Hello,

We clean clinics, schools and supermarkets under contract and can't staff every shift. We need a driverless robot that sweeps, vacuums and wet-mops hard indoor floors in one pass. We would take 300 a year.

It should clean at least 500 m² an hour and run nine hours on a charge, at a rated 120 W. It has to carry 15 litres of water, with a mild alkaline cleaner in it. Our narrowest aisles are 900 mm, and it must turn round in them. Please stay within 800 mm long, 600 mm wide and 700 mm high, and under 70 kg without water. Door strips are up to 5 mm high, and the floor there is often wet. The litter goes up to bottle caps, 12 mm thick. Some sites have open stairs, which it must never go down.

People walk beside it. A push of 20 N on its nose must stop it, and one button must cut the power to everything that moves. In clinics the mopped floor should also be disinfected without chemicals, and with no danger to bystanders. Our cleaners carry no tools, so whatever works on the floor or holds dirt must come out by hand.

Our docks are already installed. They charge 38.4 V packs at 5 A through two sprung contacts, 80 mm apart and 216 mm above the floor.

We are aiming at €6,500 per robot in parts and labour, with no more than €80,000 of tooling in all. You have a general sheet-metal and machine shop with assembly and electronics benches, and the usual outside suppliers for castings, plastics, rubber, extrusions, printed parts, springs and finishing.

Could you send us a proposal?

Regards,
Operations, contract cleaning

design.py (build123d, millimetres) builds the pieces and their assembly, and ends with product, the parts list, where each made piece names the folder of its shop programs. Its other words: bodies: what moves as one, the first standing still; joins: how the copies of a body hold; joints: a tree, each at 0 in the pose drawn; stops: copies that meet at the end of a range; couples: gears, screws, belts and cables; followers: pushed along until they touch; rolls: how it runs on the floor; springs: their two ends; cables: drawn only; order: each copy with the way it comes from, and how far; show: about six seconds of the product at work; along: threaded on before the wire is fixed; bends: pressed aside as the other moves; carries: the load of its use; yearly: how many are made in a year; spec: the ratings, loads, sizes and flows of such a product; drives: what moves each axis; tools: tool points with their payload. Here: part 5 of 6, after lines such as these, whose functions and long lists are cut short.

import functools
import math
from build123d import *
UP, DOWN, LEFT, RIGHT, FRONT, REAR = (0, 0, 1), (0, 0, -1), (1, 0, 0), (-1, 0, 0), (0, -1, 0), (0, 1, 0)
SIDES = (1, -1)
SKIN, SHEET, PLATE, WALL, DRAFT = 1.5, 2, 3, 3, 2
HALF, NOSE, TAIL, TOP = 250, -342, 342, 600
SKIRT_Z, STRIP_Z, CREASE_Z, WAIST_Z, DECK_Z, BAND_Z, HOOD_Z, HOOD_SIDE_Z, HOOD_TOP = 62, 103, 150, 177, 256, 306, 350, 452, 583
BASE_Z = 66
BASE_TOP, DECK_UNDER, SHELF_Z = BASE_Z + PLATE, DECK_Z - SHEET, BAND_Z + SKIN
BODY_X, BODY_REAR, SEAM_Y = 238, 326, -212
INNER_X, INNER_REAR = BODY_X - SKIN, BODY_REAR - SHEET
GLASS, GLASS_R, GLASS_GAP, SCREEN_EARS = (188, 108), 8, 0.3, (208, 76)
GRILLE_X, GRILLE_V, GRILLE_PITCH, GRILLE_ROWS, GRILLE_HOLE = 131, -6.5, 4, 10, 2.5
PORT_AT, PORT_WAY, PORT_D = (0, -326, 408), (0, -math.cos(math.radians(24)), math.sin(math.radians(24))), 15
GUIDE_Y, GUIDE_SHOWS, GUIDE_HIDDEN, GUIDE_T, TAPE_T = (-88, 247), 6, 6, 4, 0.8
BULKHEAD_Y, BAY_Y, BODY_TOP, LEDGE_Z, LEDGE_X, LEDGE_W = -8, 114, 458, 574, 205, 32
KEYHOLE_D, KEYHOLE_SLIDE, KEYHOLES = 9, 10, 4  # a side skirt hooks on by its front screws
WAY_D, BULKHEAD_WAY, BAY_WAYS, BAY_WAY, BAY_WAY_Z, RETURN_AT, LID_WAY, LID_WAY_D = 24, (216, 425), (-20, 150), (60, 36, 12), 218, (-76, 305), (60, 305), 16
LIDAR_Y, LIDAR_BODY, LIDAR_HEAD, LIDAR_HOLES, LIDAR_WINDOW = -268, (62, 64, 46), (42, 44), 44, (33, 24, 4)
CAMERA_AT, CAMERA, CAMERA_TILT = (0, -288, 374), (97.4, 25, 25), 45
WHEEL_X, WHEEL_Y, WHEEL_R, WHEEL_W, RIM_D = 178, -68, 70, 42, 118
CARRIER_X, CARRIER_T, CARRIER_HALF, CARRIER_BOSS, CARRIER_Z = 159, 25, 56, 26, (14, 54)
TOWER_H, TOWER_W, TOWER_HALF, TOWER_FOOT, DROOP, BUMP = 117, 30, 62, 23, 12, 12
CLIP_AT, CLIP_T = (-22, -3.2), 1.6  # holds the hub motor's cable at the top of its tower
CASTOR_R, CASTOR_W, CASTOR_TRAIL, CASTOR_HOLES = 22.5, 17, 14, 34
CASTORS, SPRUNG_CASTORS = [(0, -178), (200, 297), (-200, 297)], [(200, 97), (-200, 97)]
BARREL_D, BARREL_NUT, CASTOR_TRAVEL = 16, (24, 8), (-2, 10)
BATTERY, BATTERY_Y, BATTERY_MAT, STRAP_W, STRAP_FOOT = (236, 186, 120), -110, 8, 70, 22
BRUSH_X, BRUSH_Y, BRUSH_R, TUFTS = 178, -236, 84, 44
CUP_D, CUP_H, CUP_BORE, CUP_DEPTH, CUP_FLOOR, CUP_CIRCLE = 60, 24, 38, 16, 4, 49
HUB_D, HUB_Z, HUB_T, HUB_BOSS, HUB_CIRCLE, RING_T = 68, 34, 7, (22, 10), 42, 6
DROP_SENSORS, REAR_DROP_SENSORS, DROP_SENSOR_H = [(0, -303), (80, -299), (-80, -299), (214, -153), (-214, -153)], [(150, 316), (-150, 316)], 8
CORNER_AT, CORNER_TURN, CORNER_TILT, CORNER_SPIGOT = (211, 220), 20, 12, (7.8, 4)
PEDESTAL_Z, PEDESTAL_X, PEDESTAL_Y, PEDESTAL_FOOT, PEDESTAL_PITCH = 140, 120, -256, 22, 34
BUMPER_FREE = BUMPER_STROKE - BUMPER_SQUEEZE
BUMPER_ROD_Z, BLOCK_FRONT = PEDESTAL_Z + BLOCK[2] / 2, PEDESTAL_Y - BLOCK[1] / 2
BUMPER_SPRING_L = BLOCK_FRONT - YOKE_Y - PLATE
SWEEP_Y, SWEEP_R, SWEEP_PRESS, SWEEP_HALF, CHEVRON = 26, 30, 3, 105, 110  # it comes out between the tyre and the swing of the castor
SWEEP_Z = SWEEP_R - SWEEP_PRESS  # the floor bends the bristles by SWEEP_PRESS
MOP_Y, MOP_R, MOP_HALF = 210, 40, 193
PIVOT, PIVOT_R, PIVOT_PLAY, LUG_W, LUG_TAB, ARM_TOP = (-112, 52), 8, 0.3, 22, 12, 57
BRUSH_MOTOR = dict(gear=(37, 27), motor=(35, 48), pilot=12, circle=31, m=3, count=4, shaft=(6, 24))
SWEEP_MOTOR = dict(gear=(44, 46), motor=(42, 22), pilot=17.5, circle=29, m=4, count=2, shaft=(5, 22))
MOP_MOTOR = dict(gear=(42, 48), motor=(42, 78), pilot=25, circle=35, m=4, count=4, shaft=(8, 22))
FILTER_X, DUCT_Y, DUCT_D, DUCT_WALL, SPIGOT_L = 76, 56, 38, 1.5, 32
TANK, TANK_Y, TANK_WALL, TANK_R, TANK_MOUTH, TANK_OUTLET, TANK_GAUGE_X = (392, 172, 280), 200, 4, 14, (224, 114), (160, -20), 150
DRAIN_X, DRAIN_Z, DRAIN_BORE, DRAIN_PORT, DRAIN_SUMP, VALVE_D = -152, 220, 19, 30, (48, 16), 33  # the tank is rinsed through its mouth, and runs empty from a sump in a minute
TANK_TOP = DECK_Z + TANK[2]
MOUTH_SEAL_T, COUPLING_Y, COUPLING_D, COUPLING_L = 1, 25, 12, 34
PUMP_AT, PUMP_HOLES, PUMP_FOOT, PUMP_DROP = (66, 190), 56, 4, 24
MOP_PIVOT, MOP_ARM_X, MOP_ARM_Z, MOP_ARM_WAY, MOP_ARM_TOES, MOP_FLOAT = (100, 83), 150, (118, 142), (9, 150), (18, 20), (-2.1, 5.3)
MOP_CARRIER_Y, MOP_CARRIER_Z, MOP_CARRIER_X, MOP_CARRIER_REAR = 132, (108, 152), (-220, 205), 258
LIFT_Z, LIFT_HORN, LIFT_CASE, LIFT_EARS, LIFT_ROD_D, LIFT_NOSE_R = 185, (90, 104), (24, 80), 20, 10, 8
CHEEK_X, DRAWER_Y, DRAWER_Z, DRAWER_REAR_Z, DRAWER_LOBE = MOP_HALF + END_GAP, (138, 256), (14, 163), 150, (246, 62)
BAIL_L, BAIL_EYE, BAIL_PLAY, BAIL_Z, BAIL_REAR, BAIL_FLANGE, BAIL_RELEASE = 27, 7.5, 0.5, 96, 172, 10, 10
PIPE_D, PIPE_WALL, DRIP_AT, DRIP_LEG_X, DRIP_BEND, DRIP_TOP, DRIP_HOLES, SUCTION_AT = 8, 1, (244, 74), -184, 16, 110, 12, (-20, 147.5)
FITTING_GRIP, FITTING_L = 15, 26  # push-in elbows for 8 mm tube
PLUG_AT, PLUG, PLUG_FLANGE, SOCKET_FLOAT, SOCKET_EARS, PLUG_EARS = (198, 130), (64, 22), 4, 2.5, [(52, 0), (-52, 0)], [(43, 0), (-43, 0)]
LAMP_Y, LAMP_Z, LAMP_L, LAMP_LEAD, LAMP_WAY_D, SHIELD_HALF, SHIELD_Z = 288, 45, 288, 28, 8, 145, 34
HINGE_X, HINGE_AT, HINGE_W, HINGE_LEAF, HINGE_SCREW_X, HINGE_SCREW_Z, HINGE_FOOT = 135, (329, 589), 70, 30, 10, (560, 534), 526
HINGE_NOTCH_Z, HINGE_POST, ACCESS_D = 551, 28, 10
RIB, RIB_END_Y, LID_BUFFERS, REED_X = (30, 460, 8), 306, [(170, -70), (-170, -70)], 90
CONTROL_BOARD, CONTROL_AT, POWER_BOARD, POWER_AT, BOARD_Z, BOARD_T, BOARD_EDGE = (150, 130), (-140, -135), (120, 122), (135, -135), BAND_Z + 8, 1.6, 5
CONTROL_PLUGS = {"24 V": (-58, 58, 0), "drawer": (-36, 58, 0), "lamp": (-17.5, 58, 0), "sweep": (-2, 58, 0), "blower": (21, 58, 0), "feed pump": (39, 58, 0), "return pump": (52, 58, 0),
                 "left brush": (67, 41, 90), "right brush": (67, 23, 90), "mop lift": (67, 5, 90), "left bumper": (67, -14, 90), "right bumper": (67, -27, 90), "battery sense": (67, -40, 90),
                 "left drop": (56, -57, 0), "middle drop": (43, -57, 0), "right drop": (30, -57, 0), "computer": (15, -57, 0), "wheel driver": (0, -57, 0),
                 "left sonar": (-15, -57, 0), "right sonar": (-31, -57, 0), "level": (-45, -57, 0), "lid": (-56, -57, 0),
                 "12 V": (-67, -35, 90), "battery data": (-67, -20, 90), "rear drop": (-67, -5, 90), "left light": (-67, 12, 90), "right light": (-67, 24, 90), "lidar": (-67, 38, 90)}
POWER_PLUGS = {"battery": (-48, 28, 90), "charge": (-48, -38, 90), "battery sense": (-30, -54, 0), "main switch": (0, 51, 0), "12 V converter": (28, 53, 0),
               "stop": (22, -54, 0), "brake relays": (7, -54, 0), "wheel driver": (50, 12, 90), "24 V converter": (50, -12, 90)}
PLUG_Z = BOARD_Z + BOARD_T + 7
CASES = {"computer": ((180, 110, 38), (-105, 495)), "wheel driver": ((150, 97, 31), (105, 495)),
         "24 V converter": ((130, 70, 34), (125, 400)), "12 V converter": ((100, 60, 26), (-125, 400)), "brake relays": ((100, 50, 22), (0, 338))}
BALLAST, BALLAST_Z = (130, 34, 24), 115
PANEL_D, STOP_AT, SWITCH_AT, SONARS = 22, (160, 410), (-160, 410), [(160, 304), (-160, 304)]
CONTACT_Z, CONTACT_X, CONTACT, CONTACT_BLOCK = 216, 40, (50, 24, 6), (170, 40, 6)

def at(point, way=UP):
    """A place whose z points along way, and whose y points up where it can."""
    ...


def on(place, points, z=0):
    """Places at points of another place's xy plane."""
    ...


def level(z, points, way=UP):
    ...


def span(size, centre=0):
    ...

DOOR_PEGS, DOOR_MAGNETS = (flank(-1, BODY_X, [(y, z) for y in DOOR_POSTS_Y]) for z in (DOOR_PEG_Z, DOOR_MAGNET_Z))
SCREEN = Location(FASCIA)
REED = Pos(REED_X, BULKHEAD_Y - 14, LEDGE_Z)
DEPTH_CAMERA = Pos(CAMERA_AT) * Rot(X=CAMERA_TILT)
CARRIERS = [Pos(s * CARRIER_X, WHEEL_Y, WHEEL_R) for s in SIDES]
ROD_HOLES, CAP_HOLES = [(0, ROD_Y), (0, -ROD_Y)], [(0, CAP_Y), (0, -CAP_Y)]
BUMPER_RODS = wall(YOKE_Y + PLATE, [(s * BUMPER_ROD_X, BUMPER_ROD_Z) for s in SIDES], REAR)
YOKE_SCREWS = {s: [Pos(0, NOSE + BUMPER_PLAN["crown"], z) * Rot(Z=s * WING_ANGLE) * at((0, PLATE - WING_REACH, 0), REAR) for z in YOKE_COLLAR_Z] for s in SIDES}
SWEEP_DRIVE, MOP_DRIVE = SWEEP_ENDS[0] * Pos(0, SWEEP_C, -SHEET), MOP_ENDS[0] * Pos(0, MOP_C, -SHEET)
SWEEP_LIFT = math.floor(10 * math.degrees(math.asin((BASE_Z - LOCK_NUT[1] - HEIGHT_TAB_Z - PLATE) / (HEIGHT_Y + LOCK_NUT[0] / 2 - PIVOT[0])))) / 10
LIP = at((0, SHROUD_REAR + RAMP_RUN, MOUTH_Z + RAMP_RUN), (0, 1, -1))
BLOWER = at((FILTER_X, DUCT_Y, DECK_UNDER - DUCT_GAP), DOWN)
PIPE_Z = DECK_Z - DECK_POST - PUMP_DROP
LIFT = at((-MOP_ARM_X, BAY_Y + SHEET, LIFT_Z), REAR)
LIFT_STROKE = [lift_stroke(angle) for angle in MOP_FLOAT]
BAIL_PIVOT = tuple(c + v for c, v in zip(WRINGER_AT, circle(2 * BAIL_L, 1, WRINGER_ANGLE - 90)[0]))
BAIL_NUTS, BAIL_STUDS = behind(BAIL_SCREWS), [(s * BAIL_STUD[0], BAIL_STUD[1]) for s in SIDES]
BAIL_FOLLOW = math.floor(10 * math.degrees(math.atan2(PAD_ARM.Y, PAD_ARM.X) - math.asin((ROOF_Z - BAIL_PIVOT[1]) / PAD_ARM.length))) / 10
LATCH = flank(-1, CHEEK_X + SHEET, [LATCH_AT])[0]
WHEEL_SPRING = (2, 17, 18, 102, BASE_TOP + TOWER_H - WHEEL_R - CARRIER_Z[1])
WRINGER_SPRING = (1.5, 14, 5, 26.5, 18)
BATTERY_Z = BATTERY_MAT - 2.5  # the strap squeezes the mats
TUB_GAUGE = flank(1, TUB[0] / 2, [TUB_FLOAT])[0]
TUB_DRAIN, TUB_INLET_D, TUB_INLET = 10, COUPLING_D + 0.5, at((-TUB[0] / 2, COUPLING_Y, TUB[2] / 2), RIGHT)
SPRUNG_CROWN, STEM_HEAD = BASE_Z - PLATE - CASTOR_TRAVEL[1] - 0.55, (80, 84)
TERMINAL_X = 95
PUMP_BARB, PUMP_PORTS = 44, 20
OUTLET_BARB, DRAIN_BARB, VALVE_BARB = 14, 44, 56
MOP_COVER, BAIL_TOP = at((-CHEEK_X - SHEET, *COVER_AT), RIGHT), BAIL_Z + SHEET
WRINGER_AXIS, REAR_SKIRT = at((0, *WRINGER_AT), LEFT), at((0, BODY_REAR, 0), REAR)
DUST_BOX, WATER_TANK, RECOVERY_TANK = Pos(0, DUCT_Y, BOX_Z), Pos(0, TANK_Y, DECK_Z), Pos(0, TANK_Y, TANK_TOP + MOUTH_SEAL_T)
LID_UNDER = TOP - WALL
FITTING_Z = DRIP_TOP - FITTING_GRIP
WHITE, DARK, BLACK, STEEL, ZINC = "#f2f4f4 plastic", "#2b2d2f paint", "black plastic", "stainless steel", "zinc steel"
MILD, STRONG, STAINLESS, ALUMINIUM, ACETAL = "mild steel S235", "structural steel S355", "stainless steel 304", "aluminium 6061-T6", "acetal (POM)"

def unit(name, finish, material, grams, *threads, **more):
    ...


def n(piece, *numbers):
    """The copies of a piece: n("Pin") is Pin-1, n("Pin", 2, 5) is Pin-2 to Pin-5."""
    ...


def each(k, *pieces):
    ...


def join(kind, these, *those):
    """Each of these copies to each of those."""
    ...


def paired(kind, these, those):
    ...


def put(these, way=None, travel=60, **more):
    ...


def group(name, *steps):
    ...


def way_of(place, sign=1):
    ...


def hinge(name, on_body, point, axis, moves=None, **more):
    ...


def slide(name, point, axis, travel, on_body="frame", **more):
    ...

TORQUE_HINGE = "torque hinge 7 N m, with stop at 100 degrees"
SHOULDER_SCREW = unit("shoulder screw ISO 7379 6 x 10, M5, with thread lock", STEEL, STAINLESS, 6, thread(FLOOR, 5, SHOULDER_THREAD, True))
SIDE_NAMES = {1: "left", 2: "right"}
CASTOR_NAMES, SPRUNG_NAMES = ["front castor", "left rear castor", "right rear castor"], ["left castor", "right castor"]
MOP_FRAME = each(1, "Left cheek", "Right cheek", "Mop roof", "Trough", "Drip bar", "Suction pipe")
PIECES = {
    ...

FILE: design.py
    "Lamp ballast": unit("UVC ballast 24 V 18 W, potted", "aluminium", "aluminium", 110),
    "Lid switch": unit("reed switch 100 V 1 A, self-adhesive", BLACK, "ABS", 4),
    "Tank outlet": unit("push-in tank outlet 16 with strainer and 6 mm barb", "black rubber", "rubber EPDM", 6),
    "Tank drain": unit("push-in tank elbow 30, flush, bore 19, with hose barb 22", "black rubber", "rubber EPDM", 25),
    "Level switch": unit("float level switch 250 long, in a push-in grommet 16", "white rubber", "rubber EPDM", 25),
    "Filter float switch": unit("side-mount float switch 50 V 0.5 A, open when it floats, in a push-in grommet 16, with plug", "white rubber", "rubber EPDM", 12),
    "Air filter": unit("pleated filter cartridge 66 x 134 with rubber collar", "white rubber", "rubber", 70),
    "Hinge base": unit(TORQUE_HINGE, STEEL, STAINLESS, 120),
    "Hinge leaf": unit(TORQUE_HINGE, STEEL, STAINLESS, 65),
    "Lid buffer": unit("self-adhesive rubber buffer 14 x 14", "black rubber", "rubber", 3),
    "Touch screen": unit("7 inch IPS touch screen 1024 x 600, 12 V 4 W, open frame, with driver board and audio amplifier", "#101418 plastic", "PC", 330),
    "Speaker": unit("loudspeaker 50, 4 ohm 3 W, with adhesive gasket", BLACK, "ABS", 40),
    "Lamp holder": unit("G5 lamp holder with spring clip", "white plastic", "PC", 6),
    "UVC lamp": unit("UVC lamp T5 16 W, 288 long", "#cfd8ff plastic", "glass", 30),
    "Latch screw": SHOULDER_SCREW,
}

BODIES = {
    "frame": n("Base plate"),
    "lid": each(1, "Lid", "Touch screen", "Lid magnet") + n("Lid rib", 1, 2) + n("Hinge leaf", 1, 2) + n("Leaf screw", 1, 8) + n("Lid buffer", 1, 2) + n("Speaker", 1, 2) + n("Collar", 19, 22) + n("Collar screw", 19, 22),
    "bumper": each(1, "Bumper", "Bumper strip", "Bumper yoke") + [c for k in (1, 2) for c in each(k, "Bumper rod", "Bumper buffer", "Stop washer")] + n("Bumper rod screw", 1, 4) + n("Collar", 15, 18) + n("Collar screw", 15, 18),
    "service door": n("Service door") + n("Collar", 23, 24) + n("Peg screw", 1, 2) + n("Door magnet", 1, 2),
    **{f"{side} brush": each(k, "Brush motor shaft", "Brush hub", "Hub set screw", "Side brush") + n("Side brush screw", 3 * k - 2, 3 * k) for k, side in SIDE_NAMES.items()},
    **{f"{side} suspension": each(k, "Wheel carrier", "Hub motor stator", "Axle cap") + n("Carrier bush", 4 * k - 3, 4 * k) + n("Axle screw", 2 * k - 1, 2 * k) for k, side in SIDE_NAMES.items()},
    **{f"{side} wheel": each(k, "Hub motor rotor", "Tyre") for k, side in SIDE_NAMES.items()},
    "sweep deck": each(1, "Sweep hood", "Funnel back", "Funnel", "Lip bar", "Drive plate", "Idler plate", "Sweep door", "Door handle", "Door knob", "Door nut", "Sweep motor", "Sweep belt", "Sweep lip", "Lip keeper")
    + n("Dowel", 3) + n("Housing screw", 1, 6) + n("Housing nut", 1, 6) + n("Lip screw", 1, 3) + n("Bearing outer ring", 1, 4)
    + [c for k in (1, 2) for c in each(k, "Funnel screw", "Funnel nut", "Bearing housing", "Sweep motor screw", "Sweep motor washer")],
    "sweep roller": each(1, "Drive stub", "Idler stub", "Roller brush", "Roller set screw", "Sweep pulley", "Pulley set screw") + n("Bearing inner ring", 1, 4) + n("Bearing spacer", 1, 2),
    "sweep motor": each(1, "Sweep motor shaft", "Sweep motor pulley") + n("Pulley set screw", 3),
    "blower": n("Impeller"),
    "mop lift": n("Lift rod"),
    "mop carrier": each(1, "Mop carrier", "Mop arm", "Lift arm", "Drawer socket") + n("Socket screw", 1, 2) + n("Connector nut", 1, 2),
    "mop drawer": MOP_FRAME + each(1, "Trough lip", "Drawer pull", "Pull nut", "Mop door", "Mop cover", "Mop gearmotor", "Mop belt", "Drawer plug", "Check valve", "Strainer", "Latch nut", "Latch seat", "Latch washer", "Latch screw")
    + [c for k in (1, 2) for c in each(k, "Rail", "Cover standoff", "Cover screw", "Door screw", "Connector screw", "Bail nut", "Bail stud", "Wringer nut")]
    + n("Rail screw", 1, 8) + n("Pivot screw", 5, 6) + n("Bearing housing", 3, 4) + n("Connector nut", 3, 4) + n("Mop motor screw", 1, 4)
    + n("Bearing outer ring", 5, 8) + n("Housing screw", 7, 12) + n("Housing nut", 7, 12) + n("Door nut", 2, 3),
    "mop roller": each(1, "Sponge", "Mop pulley") + each(2, "Drive stub", "Idler stub", "Pulley set screw") + n("Bearing inner ring", 5, 8) + n("Bearing spacer", 3, 4),
    "wringer bail": each(1, "Wringer bail", "Wringer axle"),
    "wringer": n("Wringer"),
    "mop motor": each(1, "Mop motor shaft", "Mop motor pulley") + n("Pulley set screw", 4),
    "latch": n("Latch"),
    **{name: n("Castor fork", k) for k, name in enumerate(CASTOR_NAMES, 1)},
    **{f"{name} wheel": n("Castor wheel", k) for k, name in enumerate(CASTOR_NAMES, 1)},
    **{name + part: n(piece, k) for k, name in enumerate(SPRUNG_NAMES, 1) for part, piece in ((" stem", "Castor stem"), ("", "Stem castor fork"), (" wheel", "Stem castor wheel"))},
}

# Clinch nuts, studs and standoffs, by the piece that they are pressed into and the side that they come from
CLINCHED = {
    "Base plate": [(n("Castor nut", 1, 4) + n("Guard nut", 1, 2) + n("Height nut"), UP), (n("Tower nut", 1, 4), DOWN)],
    "Front beam": [(n("Nose nut", 1, 2), UP)],
    "Sweep hood": [(n("Funnel nut", 1, 2), DOWN)],
    "Drive plate": [(n("Housing nut", 1, 3), RIGHT)],
    "Idler plate": [(n("Door nut", 1), LEFT)],
    "Sweep door": [(n("Housing nut", 4, 6), LEFT)],
    "Mop door": [(n("Housing nut", 10, 12), RIGHT)],
    "Pedestal": [(n("Foot nut", 1, 4), UP)],
    "Battery strap": [(n("Foot nut", 5, 8), UP)],
    "Left wall": [(n("Body nut", 1, 4), UP)],
    "Right wall": [(n("Body nut", 5, 8), UP)],
    "Bay wall": [(n("Body nut", 9, 10), UP), (n("Lift nut", 1, 2), FRONT)],
    "Deck": [(n("Deck standoff", 1, 7), UP), (n("Clamp nut", 1, 4), DOWN)],
    "Shelf": [(n("Board standoff", 1, 8), DOWN)],
    "Bulkhead": [(n("Hood standoff", 1, 2), DOWN), (n("Case nut", 1, 20), REAR)],
    "Rear wall": [(n("Hood standoff", 3, 5), DOWN), (n("Hinge nut", 1, 8) + n("Contact block nut", 1, 2) + n("Corner nut", 1, 4), FRONT), (n("Ballast nut", 1, 4), REAR)],
    "Castor plate": [(n("Castor nut", 5, 12) + n("Lamp holder nut", 1, 2), UP)],
    "Mop carrier": [(n("Connector nut", 1, 2), RIGHT)],
    "Left cheek": [(n("Door nut", 2, 3), RIGHT), (n("Connector nut", 3, 4), LEFT)],
    "Right cheek": [(n("Cover standoff", 1, 2) + n("Housing nut", 7, 9) + each(1, "Latch nut", "Pull nut"), LEFT)],
    "Mop roof": [(n("Bail stud", 1, 2), DOWN)],
}
STUB_COPIES = [c for k in (1, 2) for c in each(k, "Drive stub", "Idler stub")]

# Welds are TIG stitches, but are tight at the spigot, round the sweep hood, at the bulkhead's foot, the trough's ends and the drip bar's end.
# Collars and ribs are bonded to the covers with an elastic MS polymer; its line, 1 thick, is left out
JOINS = [
    *join("weld", n("Front beam") + n("Beam end", 1, 2) + n("Pivot lug", 1, 4) + n("Battery stop", 1, 2), "Base plate-1"),
    *join("weld", each(1, "Left wall", "Right wall", "Vee wall", "Bulkhead", "Rear wall", "Bay wall", "Lidar bracket", "Spigot") + n("Tank stop", 1, 4), "Deck-1"),
    *join("weld", each(1, "Sweep hood", "Funnel back", "Lip bar"), "Drive plate-1", "Idler plate-1"),
    *join("weld", each(1, "Sweep hood", "Lip bar"), "Funnel back-1"), ["Door handle-1", "Sweep door-1", "weld"],
    *join("weld", n("Hinge post", 1, 2), "Rear wall-1", "Deck-1"),
    *join("weld", each(1, "Shelf", "Bulkhead", "Rear wall", "Bay wall", "Band", "Castor plate"), "Left wall-1", "Right wall-1"),
    ["Castor plate-1", "Rear wall-1", "weld"], ["Heel plate-1", "Left wall-1", "weld"],
    *join("weld", each(1, "Vee wall", "Band", "Camera bay"), "Shelf-1"),
    *join("weld", each(1, "Mop arm", "Lift arm"), "Mop carrier-1"),
    *join("weld", each(1, "Mop roof", "Trough"), "Left cheek-1", "Right cheek-1"),
    *join("weld", each(1, "Drip bar", "Suction pipe"), "Mop roof-1"),
    ["Drip bar-1", "Left cheek-1", "weld"], ["Trough lip-1", "Trough-1", "clamp"],
    *[joined for sheet, sides in CLINCHED.items() for fasteners, _ in sides for joined in join("press", fasteners, f"{sheet}-1")],
    *join("snap", n("Grommet", 1, 2), "Bulkhead-1"),
    ["Grommet-3", "Deck-1", "snap"], ["Lid cable grommet-1", "Rear wall-1", "snap"], ["Mouth seal-1", "Water tank-1", "snap"],
    ["Deck edging-1", "Deck-1", "glue"], ["Shelf edging-1", "Shelf-1", "glue"], *join("glue", n("Bay edging", 1, 2), "Bay wall-1"),
    *join("snap", n("Lamp lead grommet", 1, 2), "Lamp shield-1"),
    *join("press", n("Carrier bush", 1, 4), "Wheel carrier-1"),
    *join("press", n("Carrier bush", 5, 8), "Wheel carrier-2"),
    *join("press", n("Dowel", 1, 2), "Base plate-1"), ["Dowel-3", "Idler plate-1", "press"], *paired("press", n("Bumper buffer", 1, 2), n("Bumper rod", 1, 2)),
    *[joined for k, stub in enumerate(STUB_COPIES, 1) for joined in join("press", n("Bearing inner ring", 2 * k - 1, 2 * k), stub)],
    *[joined for k in range(1, 5) for joined in join("glue", n("Bearing outer ring", 2 * k - 1, 2 * k), f"Bearing housing-{k}")],
    ["Spigot-1", "Air hose-1", "press"], ["Hose clip-1", "Air hose-1", "clamp"],
    *join("press", each(1, "Tank outlet", "Tank drain", "Level switch"), "Water tank-1"),
    ["Check valve-1", "Drip bar-1", "press"], ["Strainer-1", "Suction pipe-1", "press"],  # each is pushed on, and held by its toothed collet
    *join("press", each(1, "Filter felt", "Filter float switch") + n("Filter foam", 1, 2), "Recovery tank-1"),
    ["Air filter-1", "Dust box-1", "press"],
    ["Recovery tank-1", "Mouth seal-1", "rests"], *join("glue", n("Box magnet", 1, 4), "Dust box-1"), *join("magnet", n("Box magnet", 1, 4), "Deck-1"),
    *paired("glue", n("Clamp pad", 1, 2), n("Tank clamp", 1, 2)), ["Lamp curtain-1", "Lamp shield-1", "glue"],
    ["Dust lid seal-1", "Dust box-1", "rests"],  # drawn squeezed, as it is while the suction pulls the lid down with 55 N
    *join("glue", n("Duct seal", 1, 3), "Deck-1"), ["Dust lid seal-1", "Dust lid-1", "glue"],
    *join("glue", n("Battery mat", 1, 2) + n("Droop ring", 1, 4), "Base plate-1"),
    *join("glue", n("Collar", 1, 6), "Left skirt-1"),
    *join("glue", n("Collar", 7, 10), "Right skirt-1"),
    *join("glue", n("Collar", 23, 24) + n("Door magnet", 1, 2), "Service door-1"),
    *join("glue", n("Collar", 11, 14), "Rear skirt-1"),
    *join("glue", n("Collar", 15, 18) + n("Bumper strip"), "Bumper-1"),
    *join("glue", n("Collar", 19, 22) + n("Lid rib", 1, 2) + n("Lid buffer", 1, 2) + n("Speaker", 1, 2) + n("Lid magnet"), "Lid-1"),
    *join("glue", each(1, "Guide tape", "Side marker"), "Left wall-1"),
    *join("glue", each(2, "Guide tape", "Side marker"), "Right wall-1"),
    *paired("glue", n("Light guide", 1, 2), n("Guide tape", 1, 2)),
    *paired("glue", n("LED strip", 1, 2), n("Light guide", 1, 2)),
    ["Port camera-1", "Hood-1", "glue"], ["Lid switch-1", "Bulkhead-1", "glue"],
    *join("snap", n("Lamp holder", 1, 2), "UVC lamp-1"),
]

JOINTS = [
    *[joint for (k, side), s in zip(SIDE_NAMES.items(), SIDES) for joint in (
        slide(f"{side} suspension", (s * CARRIER_X, WHEEL_Y, WHEEL_R), UP, (-DROOP, BUMP), holds_by="load"),  # the floor holds it against its springs
        hinge(f"{side} wheel", f"{side} suspension", (s * (WHEEL_X + WHEEL_W / 2), WHEEL_Y, WHEEL_R), LEFT),
        hinge(f"{side} brush", "frame", (s * BRUSH_X, BRUSH_Y, HUB_Z), (0, 0, -s)))],
    hinge("sweep deck", "frame", (0, *PIVOT), LEFT, range=[0, SWEEP_LIFT], holds_by="load"),  # it lies on its screw until the floor lifts it
    hinge("sweep roller", "sweep deck", (0, SWEEP_Y, SWEEP_Z), LEFT),  # its underside throws to the rear, up the lip
    hinge("sweep motor", "sweep deck", SWEEP_DRIVE.position, LEFT),
    hinge("blower", "frame", BLOWER.position, UP),
    slide("mop lift", LIFT.position, FRONT, LIFT_STROKE),
    hinge("mop carrier", "frame", (0, *MOP_PIVOT), LEFT, range=list(MOP_FLOAT)),
    slide("service door", DOOR_PEGS[0].position, RIGHT, (0, 2 * HALF), loose=True),
    slide("mop drawer", (0, MOP_CARRIER_Y, sum(MOP_CARRIER_Z) / 2), RIGHT, (0, 470), "mop carrier", comes_out=True, after={"latch": 90}, holds_by=["Latch-1", "Mop carrier-1"]),
    hinge("mop roller", "mop drawer", (0, MOP_Y, MOP_R), RIGHT),  # against the wheels: it rubs the floor at 0.42 m/s plus the robot's speed
    hinge("mop motor", "mop drawer", MOP_DRIVE.position, RIGHT),
    hinge("wringer bail", "mop drawer", (0, *BAIL_PIVOT), LEFT, range=[-BAIL_RELEASE, BAIL_FOLLOW], holds_by="load"),  # the sponge holds it against its springs
    hinge("wringer", "wringer bail", WRINGER_AXIS.position, LEFT),
    hinge("latch", "mop drawer", LATCH.position, RIGHT, range=[0, 90], holds_by=["Latch washer-1", "Latch-1"]),
    slide("bumper", (0, PEDESTAL_Y, BUMPER_ROD_Z), REAR, (0, BUMPER_FREE)),  # to where the buffers begin to give
    hinge("lid", "frame", (0, *HINGE_AT), RIGHT, range=[0, 100], holds_by=["Hinge base-1", "Hinge leaf-1"]),  # its stop lies inside the hinges
    *[slide(f"{name} stem", (x, y, BASE_Z), UP, CASTOR_TRAVEL, holds_by="load") for name, (x, y) in zip(SPRUNG_NAMES, SPRUNG_CASTORS)],  # the floor holds it against the spring in its barrel
    *[joint for name, (x, y) in zip(CASTOR_NAMES + SPRUNG_NAMES, CASTORS + SPRUNG_CASTORS) for joint in (
        hinge(name, f"{name} stem" if name in SPRUNG_NAMES else "frame", (x, y, (SPRUNG_CROWN if name in SPRUNG_NAMES else BASE_Z) - 5), UP),
        hinge(f"{name} wheel", name, (x, y + CASTOR_TRAIL, CASTOR_R), LEFT))],
]


def spring(copy, low_body, low, high_body, length):
    return {"copy": copy, "from": [low_body, list(low.position)], "to": [high_body, list((low * Pos(Z=length)).position)]}


SPRINGS = [
    *[spring(f"Wheel spring-{2 * k - 1 + i}", f"{side} suspension", p, "frame", WHEEL_SPRING[4]) for k, side in SIDE_NAMES.items() for i, p in enumerate(on(CARRIERS[k - 1], ROD_HOLES, CARRIER_Z[1]))],
    *[spring(f"Bumper spring-{k}", "bumper", p, "frame", BUMPER_SPRING_L) for k, p in enumerate(BUMPER_RODS, 1)],
    *[spring(f"Wringer spring-{k}", "wringer bail", p, "mop drawer", WRINGER_SPRING[4]) for k, p in enumerate(level(BAIL_TOP, BAIL_STUDS), 1)],
]


def castor(k):
    return put(each(k, "Castor top", "Castor fork", "Castor wheel"), DOWN, 90)


def clinched(sheet):
    return group(sheet, put(n(sheet)), *[put(fasteners, way, 30) for fasteners, way in CLINCHED[sheet]])


def cartridge(end, stub, out):
    """Each bearing is pressed onto the stub by its inner ring; housing and spacer slip on between the two."""
    first, second = (each(k, "Bearing outer ring", "Bearing inner ring") for k in (2 * end - 1, 2 * end))
    return [group(f"cartridge {end}", put([stub]), *[put(these, out, 40) for these in (first, n("Bearing housing", end), n("Bearing spacer", end), second)]),
            put([f"@cartridge {end}"], out), put(n("Housing screw", 3 * end - 2, 3 * end), out)]


def side_skirt(name, piece, first, last, out, inward):
    """It hooks into the keyholes by four screws that are set beforehand."""
    return [group(name, put(n(piece)), put(n("Collar", first, last), inward, 40), put(n("Collar screw", first, first + KEYHOLES - 1), inward, 40)),
            put([f"@{name}"], path=[[0, KEYHOLE_SLIDE, 0], [60 * out[0], 0, 0]])]


def side_brush(k):
    return [
        group(f"brush drive {k}", put(n("Brush cup", k)), put(each(k, "Brush gearmotor", "Brush motor shaft"), UP, 60), put(n("Brush motor screw", 4 * k - 3, 4 * k), DOWN, 40),
              put(n("Brush hub", k), DOWN, 40), put(n("Hub set screw", k), LEFT, 40)),
        put([f"@brush drive {k}"], DOWN, 120), put(n("Cup screw", 3 * k - 2, 3 * k), UP, 80)]


def suspension(k):
    """The carrier spaces the rods, and only then are their screws drawn tight."""
    pair = 2 * k - 1, 2 * k
    return [
        put(n("Droop ring", *pair), UP),
        group(f"carrier {k}", put(n("Wheel carrier", k)), put(n("Carrier bush", 4 * k - 3, 4 * k - 2), UP), put(n("Carrier bush", 4 * k - 1, 4 * k), UP)),
        put([f"@carrier {k}"], UP, 130), put(n("Guide rod", *pair), UP, 120), put(n("Rod screw", *pair), DOWN), put(n("Wheel spring", *pair), UP, 80),
        group(f"tower {k}", put(n("Tower", k)), put(n("Bump buffer", k), DOWN, 120), put(n("Rod screw", 3 * k + 4), UP)), put([f"@tower {k}"], UP, 130), put(n("Cable clip", k), UP),
        put(n("Rod screw", 3 * k + 2, 3 * k + 3) + n("Tower screw", *pair), UP, 130),
        put(each(k, "Hub motor stator", "Hub motor rotor", "Tyre"), DOWN, 160), put(n("Axle cap", k), DOWN, 80), put(n("Axle screw", *pair), DOWN, 80)]


OVER_CASTOR_PLATE = [[0, 0, 20], [0, -100, 0], [0, 0, -120]]
ORDER = [
    *map(clinched, CLINCHED),
    # The base, with wheels, castors and brush drives
    put(["@Base plate"]), put(["@Front beam"], DOWN), put(n("Beam end", 1, 2) + n("Pivot lug", 1, 2), DOWN), put(n("Pivot lug", 3, 4) + n("Battery stop", 1, 2), UP),
    put(n("Dowel", 1, 2) + n("Drop sensor", 1, 5), UP), put(n("Sensor screw", 1, 10), UP), put(n("Nose guard"), DOWN), put(n("Nose screw", 1, 2), DOWN),
    castor(1), put(n("Castor screw", 1, 4), DOWN, 80),
    *[put(each(k, "Castor barrel", "Castor stem", "Stem castor fork", "Stem castor wheel"), DOWN, 120) for k in (1, 2)], put(n("Barrel nut", 1, 2), UP),
    *suspension(1), *suspension(2), *side_brush(1), *side_brush(2),
    put(n("Battery mat", 1, 2), UP),
    group("mop carrier", put(["@Mop carrier"]), put(each(1, "Mop arm", "Lift arm"), FRONT), put(n("Drawer socket"), LEFT), put(n("Socket screw", 1, 2), LEFT)),
    put(["@mop carrier"], UP, 130), put(n("Pivot screw", 3), RIGHT, 30), put(n("Pivot screw", 4), LEFT, 30),
    # The welded body and what it carries
    group("body", put(["@Deck"]), put(each(1, "Lidar bracket", "Spigot"), DOWN), put(["@Bay wall"], DOWN), put(n("Vee wall") + n("Tank stop", 1, 4) + n("Hinge post", 1, 2), UP),
          put(["@Left wall"], LEFT), put(n("Heel plate"), LEFT), put(["@Right wall"], RIGHT),
          put(["@Shelf"], UP, 200), put(n("Band"), FRONT, 200), put(n("Camera bay"), UP), put(["@Bulkhead"], UP, 250), put(["@Rear wall"], REAR), put(["@Castor plate"], DOWN),
          put(n("Grommet", 1, 2), FRONT, 20), put(n("Grommet", 3) + n("Lid cable grommet"), UP, 20),
          put(each(1, "Deck edging", "Shelf edging") + n("Bay edging", 1, 2), in_place="wound"),  # pushed onto the edge, all the way round
          put(n("Drop sensor", 6, 7), path=OVER_CASTOR_PLATE), put(n("Sensor screw", 11, 14), path=OVER_CASTOR_PLATE), put(n("Lamp ballast"), FRONT, 100), put(n("Ballast screw", 1, 4), FRONT, 100),
          put(n("Lamp shield"), DOWN), put(n("Lamp holder", 1, 2), DOWN), put(n("Lamp holder screw", 1, 2), DOWN), put(n("Lamp lead grommet", 1, 2), path=OVER_CASTOR_PLATE), put(n("UVC lamp"), DOWN),
          put(n("Lamp curtain"), DOWN, 80), castor(2), castor(3), put(n("Castor screw", 5, 12), DOWN, 80),
          group("rear skirt", put(n("Rear skirt")), put(n("Collar", 11, 14), FRONT, 40)), put(["@rear skirt"], REAR), put(n("Collar screw", 11, 14), FRONT, 100),
          group("hose", put(n("Air hose")), put(n("Hose clip"), UP, 30)), put(["@hose"], DOWN, 200),
          put(each(1, "Guide tape", "Side marker"), LEFT), put(each(2, "Guide tape", "Side marker"), RIGHT), put(n("Light guide", 1), LEFT), put(n("Light guide", 2), RIGHT), put(n("LED strip", 1, 2), UP),
          put(n("Lidar"), UP, 220), put(n("Lidar screw", 1, 4), DOWN),
          put(n("Duct seal", 3), DOWN), put(each(1, "Blower", "Impeller"), path=[[0, 0, -60], [0, -30, 0], [0, 0, -160]]), put(n("Pump", 1, 2), DOWN, 200), put(n("Blower screw", 1, 3) + n("Pump screw", 1, 4), DOWN, 200),
          put(each(1, "Lift actuator", "Lift rod"), path=[[0, 20, 0], [0, 0, -200]]), put(n("Lift screw", 1, 2), REAR),
          put(each(1, "Emergency stop button", "Main switch", "Drain valve") + n("Ultrasonic sensor", 1, 2), REAR), put(n("Panel nut", 1, 4), path=[[0, -60, 0], [0, 0, 320]]), put(n("Valve nut"), FRONT),
          put(n("Corner sensor", 1, 2), REAR), put(n("Corner screw", 1, 4), REAR),
          group("contacts", put(n("Contact block")), put(n("Charging contact", 1, 2), REAR), put(n("Contact screw", 1, 4), FRONT)), put(["@contacts"], REAR), put(n("Contact block screw", 1, 2), REAR)),
    put(["@body"], UP, 260), put(n("Body screw", 1, 10), DOWN, 80),
    # The sweep deck goes in from below; its spigot is led into the hose's cuff through the window of the side wall.
    group("sweep deck", put(["@Drive plate"]), put(["@Sweep hood"], RIGHT), put(n("Funnel back"), REAR), put(n("Lip bar"), REAR), put(["@Idler plate"], RIGHT), put(n("Dowel", 3), RIGHT),
          put(n("Funnel"), UP), put(n("Funnel screw", 1, 2), UP), *cartridge(1, "Drive stub-1", LEFT),
          put(each(1, "Sweep motor", "Sweep motor shaft"), UP), put(n("Sweep motor washer", 1, 2), LEFT), put(n("Sweep motor screw", 1, 2), LEFT),
          put(each(1, "Sweep pulley", "Sweep motor pulley"), LEFT), put(n("Pulley set screw", 1) + n("Pulley set screw", 3), REAR),
          put(n("Sweep belt"), in_place="wound"),  # slipped over both pulleys while the motor is loose
          put(n("Sweep lip"), way_of(LIP), 30), put(n("Lip keeper", 1), way_of(LIP), 30), put(n("Lip screw", 1, 3), way_of(LIP), 30)),
    put(["@sweep deck"], DOWN, 160), put(n("Pivot screw", 1), RIGHT, 30), put(n("Pivot screw", 2), LEFT, 30),
    put(n("Lock nut"), path=[[0, 40, 0]]), put(n("Height screw"), DOWN), put(n("Roller guard"), DOWN), put(n("Guard screw", 1, 2), DOWN),
    # Two screws, reached from the mop's bay, lock the left skirt; the service door locks the right one.
    *side_skirt("left skirt", "Left skirt", 1, 6, LEFT, RIGHT), put(n("Collar screw", 5), RIGHT), put(n("Collar screw", 6), path=[[-60, 0, 0], [0, -80, 0], [0, 0, -130]]),
    *side_skirt("right skirt", "Right skirt", 7, 10, RIGHT, LEFT),
    # Battery and bumper go in from the front and are screwed from below, so both come out of the finished robot.
    group("battery", put(n("Battery")), put(["@Battery strap"], RIGHT, 170)), put(["@battery"], path=[[0, 0, DROP_SENSOR_H + 0.5], [0, -330, 0]]),
    put(n("Strap washer", 1, 2), DOWN), put(n("Foot screw", 5, 8), DOWN),
    group("yoke", put(n("Bumper yoke")), put(n("Bumper rod", 1, 2), REAR), put(n("Bumper rod screw", 1, 2), FRONT), put(n("Bumper buffer", 1, 2), REAR, 90)),
    group("bumper", put(n("Bumper")), put(n("Bumper strip") + n("Collar", 15, 18), REAR, 140), put(["@yoke"], REAR, 140),
          *[put(n("Collar screw", k, k + 1), way_of(YOKE_SCREWS[s][0])) for k, s in zip((15, 17), SIDES)], put(n("Bumper spring", 1, 2), REAR, 120)),
    group("nose", put(["@Pedestal"]), put(n("Linear bush block", 1, 2) + n("Light barrier", 1, 2), UP), put(n("Block screw", 1, 8) + n("Barrier screw", 1, 2), UP),
          put(["@bumper"], FRONT, 150), put(n("Stop washer", 1, 2), REAR, 20), put(n("Bumper rod screw", 3, 4), REAR, 20)),
    put(["@nose"], FRONT, 150), put(n("Foot screw", 1, 4), DOWN, 80),
    put(each(1, "Control board", "Power board"), UP, 280), put(n("Board screw", 1, 8), UP, 280),
    put(each(1, "Navigation computer", "Wheel driver", "Motor converter", "Logic converter", "Brake relays"), FRONT, 100), put(n("Case screw", 1, 20), FRONT, 100),
    put(each(1, "Depth camera", "Camera plug"), UP, 80), put(n("Camera screw", 1, 2), LEFT), put(n("Camera screw", 3, 4), RIGHT), put(each(1, "Lid switch"), UP), put(n("Duct seal", 1, 2), UP, 340),
    group("tank", put(n("Water tank")), put(n("Tank outlet"), DOWN), put(n("Level switch"), UP, 270), put(n("Mouth seal"), in_place="wound")), put(["@tank"], UP, 360),
    put(n("Tank drain"), path=[[0, 0, -7], [-35, 0, 0], [0, 0, -240]]),
    *[group(f"clamp {k}", put(n("Tank clamp", k)), put(n("Clamp pad", k), DOWN)) for k in (1, 2)], *[put([f"@clamp {k}"], UP, 340) for k in (1, 2)], put(n("Clamp screw", 1, 4), UP, 340),
    # Covers, and what the user lifts out
    group("hood", put(n("Hood")), put(n("Port camera"), PORT_WAY)), put(["@hood"], UP, 260), put(n("Hood washer", 1, 5), UP), put(n("Hood screw", 1, 5), UP),
    group("dust box", put(n("Dust box")), put(n("Box magnet", 1, 4), DOWN), put(n("Air filter"), UP, 220)), put(["@dust box"], UP, 360),
    group("dust lid", put(n("Dust lid")), put(n("Dust lid seal"), DOWN)), put(["@dust lid"], UP, 160),
    group("recovery tank", put(n("Recovery tank")), put(n("Inlet coupling"), RIGHT, 20), put(n("Inlet nut"), LEFT, 30),
          put(n("Filter foam", 1), UP, 120), put(n("Filter felt"), UP, 120), put(n("Filter foam", 2), UP, 120), put(n("Filter float switch"), LEFT)), put(["@recovery tank"], UP, 140),
    group("lid", put(n("Lid")), put(n("Lid rib", 1, 2) + n("Lid buffer", 1, 2) + n("Lid magnet"), DOWN), put(n("Collar", 19, 22) + n("Speaker", 1, 2), way_of(SCREEN, -1)),
          put(n("Touch screen"), way_of(SCREEN, -1)), put(n("Collar screw", 19, 22), way_of(SCREEN, -1)),
          *[put(each(k, "Hinge base", "Hinge leaf"), DOWN) for k in (1, 2)], put(n("Leaf screw", 1, 8), DOWN)),

    put(["@lid"], UP, 200), put(n("Hinge screw", 1, 8), REAR),
    # The mop drawer and the sweep roller go in from the right of the standing robot, as the user changes them.
    group("drawer", put(["@Mop roof"]), put(each(1, "Drip bar", "Suction pipe"), DOWN, 100), put(["@Left cheek"], LEFT), put(["@Right cheek"], RIGHT), put(n("Trough"), DOWN),
          put(n("Rail", 1, 2), FRONT), put(n("Rail screw", 1, 8), REAR), put(n("Trough lip"), path=[[0, 0, 9], [0, 30, 0], [0, 0, -70]]),
          put(n("Wringer bail"), UP, 120), put(n("Pivot screw", 5), RIGHT, 30), put(n("Pivot screw", 6), LEFT, 30), put(n("Bail nut", 1), LEFT), put(n("Bail nut", 2), RIGHT),
          put(n("Drawer plug"), path=[[-16, 0, 0], [0, 0, 70]]), put(n("Connector screw", 1, 2), RIGHT, 20),
          put(n("Wringer spring", 1, 2), UP), put(n("Wringer nut", 1, 2), UP), put(each(1, "Check valve", "Strainer"), UP),
          put(n("Wringer"), path=[[0, 30, 0], [0, 0, -80]]), put(n("Wringer axle"), LEFT, 410), *cartridge(3, "Drive stub-2", RIGHT),
          put(each(1, "Mop gearmotor", "Mop motor shaft"), path=[[30, 0, 0], [0, 0, 90]]), put(n("Mop motor screw", 1, 4), RIGHT),
          put(each(1, "Mop pulley", "Mop motor pulley"), RIGHT), put(n("Pulley set screw", 2) + n("Pulley set screw", 4), FRONT, 20),
          put(n("Mop belt"), in_place="wound"),  # slipped on like the sweep belt
          put(n("Mop cover"), RIGHT), put(n("Cover screw", 1, 2) + n("Drawer pull"), RIGHT), put(n("Sponge"), LEFT, 430),
          group("mop door", put(["@Mop door"]), *cartridge(4, "Idler stub-2", LEFT)), put(["@mop door"], LEFT, 30), put(n("Door screw", 1, 2), LEFT, 20)),
    put(["@drawer"], RIGHT, 480), put(n("Latch seat"), RIGHT), put(n("Latch"), RIGHT, turn={"at": list(LATCH.position), "axis": list(RIGHT), "angle": 90}), put(n("Latch washer"), RIGHT), put(n("Latch screw"), RIGHT),
    group("service door", put(n("Service door")), put(n("Collar", 23, 24) + n("Door magnet", 1, 2), LEFT, 40), put(n("Peg screw", 1, 2), LEFT, 40)), put(["@service door"], RIGHT),
    group("sweep door", put(["@Sweep door"]), put(n("Door handle"), RIGHT), *cartridge(2, "Idler stub-1", RIGHT), put(n("Roller brush"), LEFT, 40), put(n("Roller set screw"), UP, 30)),
    put(["@sweep door"], RIGHT, 390), put(n("Door knob"), RIGHT, 130),
    put(n("Side brush", 1, 2), DOWN), put(n("Side brush screw", 1, 6), DOWN),
]


# ---------------------------------------------------------------- cables and hoses

def cable(d, *points, finish="black rubber"):
    """A run through points (x, y, z) of the frame, or (body, x, y, z), with its corners rounded."""
    bodies, spots = [p[0] if len(p) == 4 else "frame" for p in points], [Vector(*p[-3:]) for p in points]
    legs = [b - a for a, b in zip(spots, spots[1:])]
    ways = [leg.normalized() for leg in legs]
    through = [(bodies[0], spots[0], ways[0])]
    for k in range(1, len(legs)):
        back = 3.3 * d * math.tan(math.radians(ways[k - 1].get_angle(ways[k]) / 2))
        through += [(bodies[k], spots[k] - ways[k - 1] * back, ways[k - 1]), (bodies[k], spots[k] + ways[k] * back, ways[k])]
    through.append((bodies[-1], spots[-1], ways[-1]))
    return {"d": d, "finish": finish, "through": [[body, [round(v, 2) for v in spot], [round(v, 3) for v in way]] for body, spot, way in through]}


def hose(*points):
    return cable(PIPE_D, *points, finish="clear")


def of(body, *points):
    return [(body, *p) for p in points]


def plug(centre, place, z):
    """From a board's plug straight up to z."""
    return [(centre[0] + place[0], centre[1] + place[1], high) for high in (PLUG_Z, z)]


def control(name, z=350):
    return plug(CONTROL_AT, CONTROL_PLUGS[name], z)


def power(name, z=365):
    return plug(POWER_AT, POWER_PLUGS[name], z)


UNDER_DECK = DECK_UNDER - 14


def down(start, x, y):
    """On from above a plug, and down the riser."""
    return [*start, (x, y, start[-1][2]), (x, y, UNDER_DECK)]


def aft(side, dx, dz, y):
    """Through a grommet of the bulkhead, and along the side wall to y."""
    x, z = side * BULKHEAD_WAY[0] + dx, BULKHEAD_WAY[1] + dz
    return [(x, BULKHEAD_Y - 70, z), (x, y, z)]


def terminal(name, side, z=0, y=0):
    """Into one end of a case on the bulkhead."""
    (length, _, height), (x, middle) = CASES[name]
    return [(x + side * (length / 2 - 13 + reach), BULKHEAD_Y - height / 2 + y, middle + z) for reach in (26, 0)]


def slope(u, v, depth):
    """A point behind the lid's fascia."""
    return ("lid", *(SCREEN * Pos(u, v, -depth)).position)


BRUSH_TOP = BASE_Z - CUP_DEPTH + BRUSH_MOTOR["gear"][1] + BRUSH_MOTOR["motor"][1]
SWEEP_TAIL, MOP_TAIL = (tuple((drive * Pos(Z=-motor["gear"][1] - motor["motor"][1])).position) for drive, motor in ((SWEEP_DRIVE, SWEEP_MOTOR), (MOP_DRIVE, MOP_MOTOR)))
BARB_X, BARB_Y, PORT_Y = PUMP_AT[0] + PUMP_BARB, PUMP_AT[1] + PUMP_BARB, span(PUMP_PORTS, PUMP_AT[1])
SOCKET_X, SOCKET_TOP, PLUG_BACK, FITTING_TOP = MOP_CARRIER_X[1] + 13, PLUG_AT[1] + PLUG[1] / 2, CHEEK_X - 22, FITTING_Z + FITTING_L
FEED_Y, RETURN_Y, PANEL_Y, LID_RUN = PLUG_AT[0] + 20, PLUG_AT[0] - 20, BODY_REAR - 27, LID_UNDER - 4
LOOP_X, LOOP_Y = LID_WAY[0] + 45, INNER_REAR - HINGE_POST - 5  # the screen's cable hangs in a loop that the lid draws on
INLET, TERMINAL_Z = (RECOVERY_TANK * TUB_INLET * Pos(Z=COUPLING_L)).position, BASE_TOP + BATTERY_Z + BATTERY[2] + 7
FLOAT = (RECOVERY_TANK * TUB_GAUGE * Pos(Z=6)).position
CLIP_X, CLIP_Z = CARRIER_X + CLIP_AT[0], BASE_TOP + TOWER_H + PLATE + CLIP_AT[1]
WAY_X, BALLAST_Y, LEAD_X = BAY_WAYS[0] - 18, INNER_REAR - BALLAST[2], LAMP_L / 2 - LAMP_LEAD
AXLE_END, BRAKE_TOP = WHEEL_X - 34, CASES["brake relays"][1][1] + CASES["brake relays"][0][1] / 2

# Rails
#   38.4 V  battery, 20 A fuse, main switch; the charging contacts feed it with 5 A through a fuse and three diodes side by side, so they are dead off the dock
#   38.4 V drive  behind the power board's two relays in series: wheel driver (2 x 12 A peak in the windings) and motor converter. The stop button has a contact in each coil.
#      The second relay closes once the rail is charged; the charge passes the stop button, a 22 ohm PTC inrush limiter and a diode, so a short on the rail only warms the PTC
#   24 V 10 A  motor converter to the control board, rated: brush motors 2 x 0.6 A, sweep motor 1.6 A, mop motor 1.6 A, blower 1.6 A, pumps 2 x 0.3 A, UVC ballast 0.8 A, mop lift 0.2 A, light strips
#   12 V 5 A  logic converter, not cut by the stop button: computer, and through it cameras, screen and speakers; the control board's 5 V regulator.
#      The lidar takes its 12 V from the control board, behind a MOSFET that only the 24 V rail holds on, so the stop button cuts it too
#   5 V 1 A  control board: controller, Hall encoders, drop sensors, light barriers, ultrasonic sensors, float switches
# These ratings are never drawn together. Of the battery's 960 Wh, full power takes about 150 W (6 h); the gentle mode, with half suction and the lamp off, takes 100 W and lasts 9 h.
# Each hub motor's cable holds its three phases, Hall sensors and encoder. The phases pass the brake relays, which drop out and short them when the stop button is down or the supply fails.
# Each brushed motor has a bridge that limits its current, reports a jam and can reverse to free it. Pumps, ballast and lights have a MOSFET and a plug-in fuse; the blower takes a PWM line.
# The side brushes have the same motor and lead, and share the bridges' direction line. The left one's socket has its poles crossed, so they turn against each other.
# Battery, wheel driver, mop lift and ultrasonic sensors talk on RS485. The two drop sensors of a side lie in series on one input, and the four at the rear in the drawer's loop.
# The control board's plugs are keyed by series and pin count: two that fit the same socket have the same pin-out, and lamp and lidar each have one of their own.
# Whatever the controller does, the ballast is held off while the lid is open, the drawer is out, or a rear drop sensor has lost the floor, and both pumps while the filter's float is up.
CABLES = [
    # Supply
    cable(7, *down(power("battery"), 36, BATTERY_Y + 21)[:-1], (36, BATTERY_Y + 21, TERMINAL_Z), (TERMINAL_X - 15, BATTERY_Y + 21, TERMINAL_Z), finish="red rubber"),
    *[cable(3.5, *down(power("charge", 350 + 3 * s), 46, -45 - 3 * s), (150 + 3 * s, -10, 225), (168 + 3 * s, 60, BAY_WAY_Z - 6), (168 + 3 * s, 290 - 4 * s, BAY_WAY_Z - 6),
            (s * (CONTACT_X + 12), 296, CONTACT_Z), (s * (CONTACT_X + 12), BODY_REAR - 2, CONTACT_Z), finish=colour) for s, colour in zip(SIDES, ("red rubber", "black rubber"))],
    cable(7, *power("main switch", 385), (-190, -120, 420), *aft(-1, -2, -3, PANEL_Y), (SWITCH_AT[0] - 10, PANEL_Y, SWITCH_AT[1]), finish="red rubber"),
    cable(4.5, *power("stop", 400), *aft(1, 0, -6, PANEL_Y), (STOP_AT[0] + 10, PANEL_Y, STOP_AT[1])),
    cable(6, *power("wheel driver", 400), (193, -70, 470), *terminal("wheel driver", 1, -20), finish="red rubber"),
    cable(5, *power("24 V converter", 350), (203, -70, 360), *terminal("24 V converter", 1, -15), finish="red rubber"),
    cable(4, *power("12 V converter", 355), (-50, -60, 375), *terminal("12 V converter", 1, -15), finish="red rubber"),
    cable(6, *control("24 V", 375), (20, -66, 385), *terminal("24 V converter", -1, -10), finish="red rubber"),
    cable(3.5, *control("12 V", 360), (-190, -60, 380), *terminal("12 V converter", -1, -15), finish="red rubber"),
    cable(4, *terminal("12 V converter", 1, 15)[::-1], (-2, -27, 415), *terminal("computer", 1, -45), finish="red rubber"),
    cable(3, *control("battery sense", 340), *power("battery sense", 340)[::-1]),
    cable(3, *down(control("battery data", 368), 46, BATTERY_Y + 13)[:-1], (46, BATTERY_Y + 13, TERMINAL_Z), (TERMINAL_X - 15, BATTERY_Y + 13, TERMINAL_Z)),
    cable(3, *power("brake relays", 372), (70, -50, 353), *terminal("brake relays", 1, 15)),
    # Drives
    *[cable(6, *terminal("wheel driver", -1, -25 - 8 * s, 5)[:0:-1], (14 + 5 * s, BULKHEAD_Y - 10.5, 470 - 8 * s), (14 + 5 * s, BULKHEAD_Y - 10.5, BRAKE_TOP)) for s in SIDES],
    *[cable(6, *terminal("brake relays", s)[::-1], (s * 63, -62, 338), (s * 20, -62, 338), (s * 20, -62, UNDER_DECK), (s * CLIP_X, -30, UNDER_DECK), (s * CLIP_X, 20, UNDER_DECK - 10), (s * CLIP_X, 20, CLIP_Z), (s * CLIP_X, WHEEL_Y, CLIP_Z),
            (s * (CLIP_X - 6), WHEEL_Y - 50, CLIP_Z - 25),  # a bow for the suspension's travel
            *of(f"{side} suspension", (s * (AXLE_END - 20), WHEEL_Y, WHEEL_R + 34), (s * (AXLE_END - 20), WHEEL_Y, WHEEL_R), (s * AXLE_END, WHEEL_Y, WHEEL_R))) for s, side in zip(SIDES, SIDE_NAMES.values())],
    cable(3, *control("wheel driver", 420), (0, -60, 500), *terminal("wheel driver", -1, 25)),
    *[cable(4, *down(control(f"{side} brush", 345 + 3 * s), s * 25, -160), (s * BRUSH_X, BRUSH_Y, UNDER_DECK), (s * BRUSH_X, BRUSH_Y, BRUSH_TOP)) for s, side in zip(SIDES, SIDE_NAMES.values())],
    cable(5, *down(control("sweep", 352), 2, -50), (2, 2, UNDER_DECK), (2, 2, 170), *of("sweep deck", (18, SWEEP_Y, 150), (18, *SWEEP_TAIL[1:]), SWEEP_TAIL)),
    cable(4, *down(control("blower", 346), 36, -48), (36, -12, UNDER_DECK), (FILTER_X, -12, 195), (FILTER_X, DUCT_Y - 22, 195)),
    cable(3, *down(control("feed pump", 342), -7, -42), (WAY_X + 5, 0, 228), (WAY_X + 5, 130, 228), (18, 150, PIPE_Z), (18, PUMP_AT[1] - 18, PIPE_Z)),
    cable(3, *down(control("return pump", 338), -11, -42), (WAY_X + 1, 0, PIPE_Z), (WAY_X + 1, 150, PIPE_Z), (18 - PUMP_AT[0], 150, PIPE_Z)),
    cable(3, *down(control("mop lift", 346), -30, -44), (WAY_X - 3, 0, 209), (WAY_X - 3, 125, 209), (WAY_X - 3, 150, LIFT_Z), (LIFT_CASE[0] / 2 - MOP_ARM_X, 150, LIFT_Z)),
    cable(6, *down(control("drawer", 360), 10, -72), (60, -45, 214), (BAY_WAYS[1], -20, 206), (BAY_WAYS[1], 140, 206), (SOCKET_X, PLUG_AT[0], 206), ("mop carrier", SOCKET_X, PLUG_AT[0], SOCKET_TOP)),
    cable(5, *of("mop drawer", (PLUG_BACK, *PLUG_AT), (0, *PLUG_AT), (-40, *MOP_TAIL[1:]), MOP_TAIL)),
    cable(3.5, *down(control("lamp", 364), -20, -52), (WAY_X + 7, 0, 205), (WAY_X + 7, 280, 205), (WAY_X + 7, 280, BALLAST_Z + 4), (WAY_X + 7, BALLAST_Y, BALLAST_Z + 4)),
    *[cable(2, (s * (BALLAST[0] / 2 - 13), BALLAST_Y + 12, BALLAST_Z), (s * 85, BALLAST_Y + 12, BALLAST_Z), (s * LEAD_X, LAMP_Y, 100), (s * LEAD_X, LAMP_Y, 57.5), (s * (LAMP_L / 2 - 16), LAMP_Y, 58),
            finish="white rubber") for s in SIDES],
    # Sensors, lights and screen
    *[cable(3, *down(control(f"{side} bumper", 338 + 2 * s), s * 47, -160), (s * 50, BLOCK_FRONT + 6, UNDER_DECK), (s * 50, BLOCK_FRONT + 6, PEDESTAL_Z + 13)) for s, side in zip(SIDES, SIDE_NAMES.values())],
    *[cable(3, *down(control(f"{name} drop", 356 + 4 * k), x / 2.2, -172), (x * 0.85, -216, UNDER_DECK), (x * 0.85, -216, 105), (x, y, 105), (x, y, BASE_TOP + DROP_SENSOR_H))
      for k, (name, (x, y)) in enumerate(zip(("middle", "left", "right"), DROP_SENSORS))],
    *[cable(3, *down(control(f"{name} drop", 372 + 4 * k), x / 5, -150), (x, y, UNDER_DECK), (x, y, BASE_TOP + DROP_SENSOR_H)) for k, (name, (x, y)) in enumerate(zip(("left", "right"), DROP_SENSORS[3:]))],
    *[cable(3, *down(control("rear drop", 380 + 4 * s), s * 42, -56), (way, -12, 204), (way, 135, 204), (way, 165, 196), (way, 280, 196), (x, y, 150), (x, y, BASE_TOP + DROP_SENSOR_H))
      for s, way, (x, y) in zip(SIDES, (BAY_WAYS[1] + 10, WAY_X - 4), REAR_DROP_SENSORS)],
    *[cable(2.5, (s * CORNER_AT[0], BODY_REAR - CORNER_SPIGOT[1], CORNER_AT[1]), (s * CORNER_AT[0], 304, CORNER_AT[1]), (x + s * 6, y, 120), (x + s * 6, y, BASE_TOP + DROP_SENSOR_H))
      for s, (x, y) in zip(SIDES, REAR_DROP_SENSORS)],
    *[cable(3, *control(f"{side} sonar", 400 + 6 * s), *aft(s, 5, 2, 240), (s * 212, PANEL_Y, z), (x + s * 10, PANEL_Y, z)) for s, side, (x, z) in zip(SIDES, SIDE_NAMES.values(), SONARS)],
    cable(3, *control("level", 415), *aft(1, -5, 2, 60), (200, 140, TANK_TOP + 22), (TANK_GAUGE_X, TANK_Y, TANK_TOP + 22), (TANK_GAUGE_X, TANK_Y, TANK_TOP + 6)),
    cable(2.5, *control("level", 411), *aft(1, -5, -2, 56), (196, 125, FLOAT.Z), (165, FLOAT.Y, FLOAT.Z), tuple(FLOAT)),
    cable(2.5, *control("lid", 430), (REED_X, -70, 545), (REED_X, -50, LEDGE_Z + 2.5), (REED_X, REED.position.Y - 6, LEDGE_Z + 2.5)),
    *[cable(2.5, *control(f"{side} light", 392 + 4 * s), *aft(s, 0, 6, 20), (s * 225, 45, 472), (s * 240, 70, 472), (s * 240, 70, HOOD_SIDE_Z + GUIDE_HIDDEN + 2)) for s, side in zip(SIDES, SIDE_NAMES.values())],
    cable(4, *control("computer", 440), (0, -70, 455), *terminal("computer", 1, -32)),
    cable(4, (12, LIDAR_Y + LIDAR_BODY[1] / 2, 236), (12, -140, 236), (12, -140, 470), *terminal("computer", 1, -18)),
    cable(3, *down(control("lidar", 334), 18, -107), (18, LIDAR_Y + LIDAR_BODY[1] / 2, UNDER_DECK)),
    cable(4, *[tuple((DEPTH_CAMERA * Pos(24, y, 0)).position) for y in (CAMERA[1] / 2, 50)], (10, -110, 480), *terminal("computer", 1, -4)),
    cable(3, tuple((at(PORT_AT, PORT_WAY) * Pos(Z=-20)).position), (0, -270, 402), (0, -110, 495), *terminal("computer", 1, 10)),
    cable(4, slope(LID_WAY[0], GLASS[1] / 2 - 3, 8), slope(LID_WAY[0], 99, 7), *of("lid", (LID_WAY[0], -140, LID_RUN), (LID_WAY[0], 230, LID_RUN)), (*LID_WAY, LID_RUN),
          (*LID_WAY, 400), (LOOP_X, LOOP_Y, 400), (LOOP_X, LOOP_Y, 460), (BULKHEAD_WAY[0], LOOP_Y, 450), *aft(1, 0, 0, 200)[::-1], (150, -100, 500), (15, -70, 530), *terminal("computer", 1, 35)),
    *[cable(2.5, slope(s * (GLASS[0] / 2 - 4), GRILLE_V, 12), slope(s * (GRILLE_X - 13), GRILLE_V, 12)) for s in SIDES],
    # Water: tank, feed pump, drawer coupling, check valve, drip bar; trough, strainer, drawer coupling, return pump, quick coupling, recovery tank; sump, drain valve
    hose((TANK_OUTLET[0] - OUTLET_BARB, PORT_Y[0], PIPE_Z), (BARB_X, PORT_Y[0], PIPE_Z)),
    hose((BARB_X, PORT_Y[1], PIPE_Z), (150, PORT_Y[1], PIPE_Z), (180, FEED_Y, PIPE_Z), (SOCKET_X, FEED_Y, PIPE_Z), ("mop carrier", SOCKET_X, FEED_Y, SOCKET_TOP)),
    hose(*of("mop drawer", (PLUG_BACK, FEED_Y, PLUG_AT[1]), (20, FEED_Y, PLUG_AT[1]), (-30, DRIP_AT[0], FITTING_TOP), (DRIP_LEG_X + FITTING_L, DRIP_AT[0], FITTING_TOP))),
    hose(*of("mop drawer", (PLUG_BACK, RETURN_Y, PLUG_AT[1]), (100, RETURN_Y, PLUG_AT[1]), (50, SUCTION_AT[1], FITTING_TOP), (SUCTION_AT[0] + FITTING_L, SUCTION_AT[1], FITTING_TOP))),
    hose(("mop carrier", SOCKET_X, RETURN_Y, SOCKET_TOP), (SOCKET_X, RETURN_Y, 186), (0, RETURN_Y, 186), (0, 275, PIPE_Z), (RETURN_AT[0] + PUMP_PORTS, 275, PIPE_Z), (RETURN_AT[0] + PUMP_PORTS, BARB_Y, PIPE_Z)),
    hose((RETURN_AT[0], BARB_Y, PIPE_Z), (*RETURN_AT, PIPE_Z), (*RETURN_AT, INLET.Z), (-140, 283, INLET.Z), (-190, 283, INLET.Z), (-190, INLET.Y, INLET.Z), tuple(INLET)),
    cable(DRAIN_BORE + 7, (DRAIN_X, TANK_Y + DRAIN_BARB, DRAIN_Z), (DRAIN_X, BODY_REAR - VALVE_BARB, DRAIN_Z), finish="clear"),
]

product = {
    "name": "Commercial floor cleaning robot",
    "yearly": 300,
    "pieces": PIECES,
    "bodies": BODIES,
    "joins": JOINS,
    "joints": JOINTS,
    "stops": [
        *[stop for k, side in SIDE_NAMES.items() for stop in (
            {"joint": f"{side} suspension", "at": BUMP, "between": each(k, "Wheel carrier", "Bump buffer")},
            {"joint": f"{side} suspension", "at": -DROOP, "between": [f"Wheel carrier-{k}", f"Droop ring-{2 * k}"]})],
        {"joint": "bumper", "at": 0, "between": each(1, "Stop washer", "Linear bush block")},
        {"joint": "bumper", "at": BUMPER_FREE, "between": each(1, "Bumper buffer", "Linear bush block")},
        {"joint": "sweep deck", "at": 0, "between": each(1, "Lip bar", "Height screw")},
        {"joint": "sweep deck", "at": SWEEP_LIFT, "between": each(1, "Lip bar", "Lock nut")},
        *[{"joint": "latch", "at": angle, "between": each(1, "Latch", "Right cheek")} for angle in (0, 90)],
        *[{"joint": "mop carrier", "at": angle, "between": each(1, "Mop arm", "Base plate")} for angle in MOP_FLOAT],
        *[{"joint": "mop lift", "at": end, "between": each(1, "Lift rod", "Lift actuator")} for end in LIFT_STROKE],
        *[{"joint": f"{name} stem", "at": end, "between": each(k, "Castor stem", "Castor barrel")} for k, name in enumerate(SPRUNG_NAMES, 1) for end in CASTOR_TRAVEL],
        {"joint": "wringer bail", "at": -BAIL_RELEASE, "between": ["Wringer bail-1", "Door nut-2"]},
        {"joint": "wringer bail", "at": BAIL_FOLLOW, "between": each(1, "Wringer bail", "Mop roof")},
        {"joint": "mop drawer", "at": 0, "between": each(1, "Drawer plug", "Drawer socket")},
        {"joint": "lid", "at": 0, "between": each(1, "Lid buffer", "Hood")},
    ],
    "couples": [
        {"follows": "sweep motor", "drive": "sweep roller", "between": ["Sweep motor pulley-1", "Sweep pulley-1"], "belt": "Sweep belt-1"},
        {"follows": "mop motor", "drive": "mop roller", "between": ["Mop motor pulley-1", "Mop pulley-1"], "belt": "Mop belt-1"},
        {"follows": "wringer", "drive": "mop roller", "between": ["Wringer-1", "Sponge-1"], "friction": True},
    ],
    "followers": [{"joint": "mop carrier", "between": each(1, "Lift arm", "Lift rod"), "toward": -1}],
    # The hose's lower cuff is stretched over the funnel, and the suction draws it tight.
    "bends": [each(1, "Air hose", "Funnel"), each(1, "Trough lip", "Sponge")],
    "springs": SPRINGS,
    "rolls": {"along": list(FRONT), "wheels": [[f"{side} wheel", f"Tyre-{k}"] for k, side in SIDE_NAMES.items()]
              + [[f"{name} wheel", copy] for name, copy in zip(CASTOR_NAMES + SPRUNG_NAMES, n("Castor wheel", 1, 3) + n("Stem castor wheel", 1, 2))]},
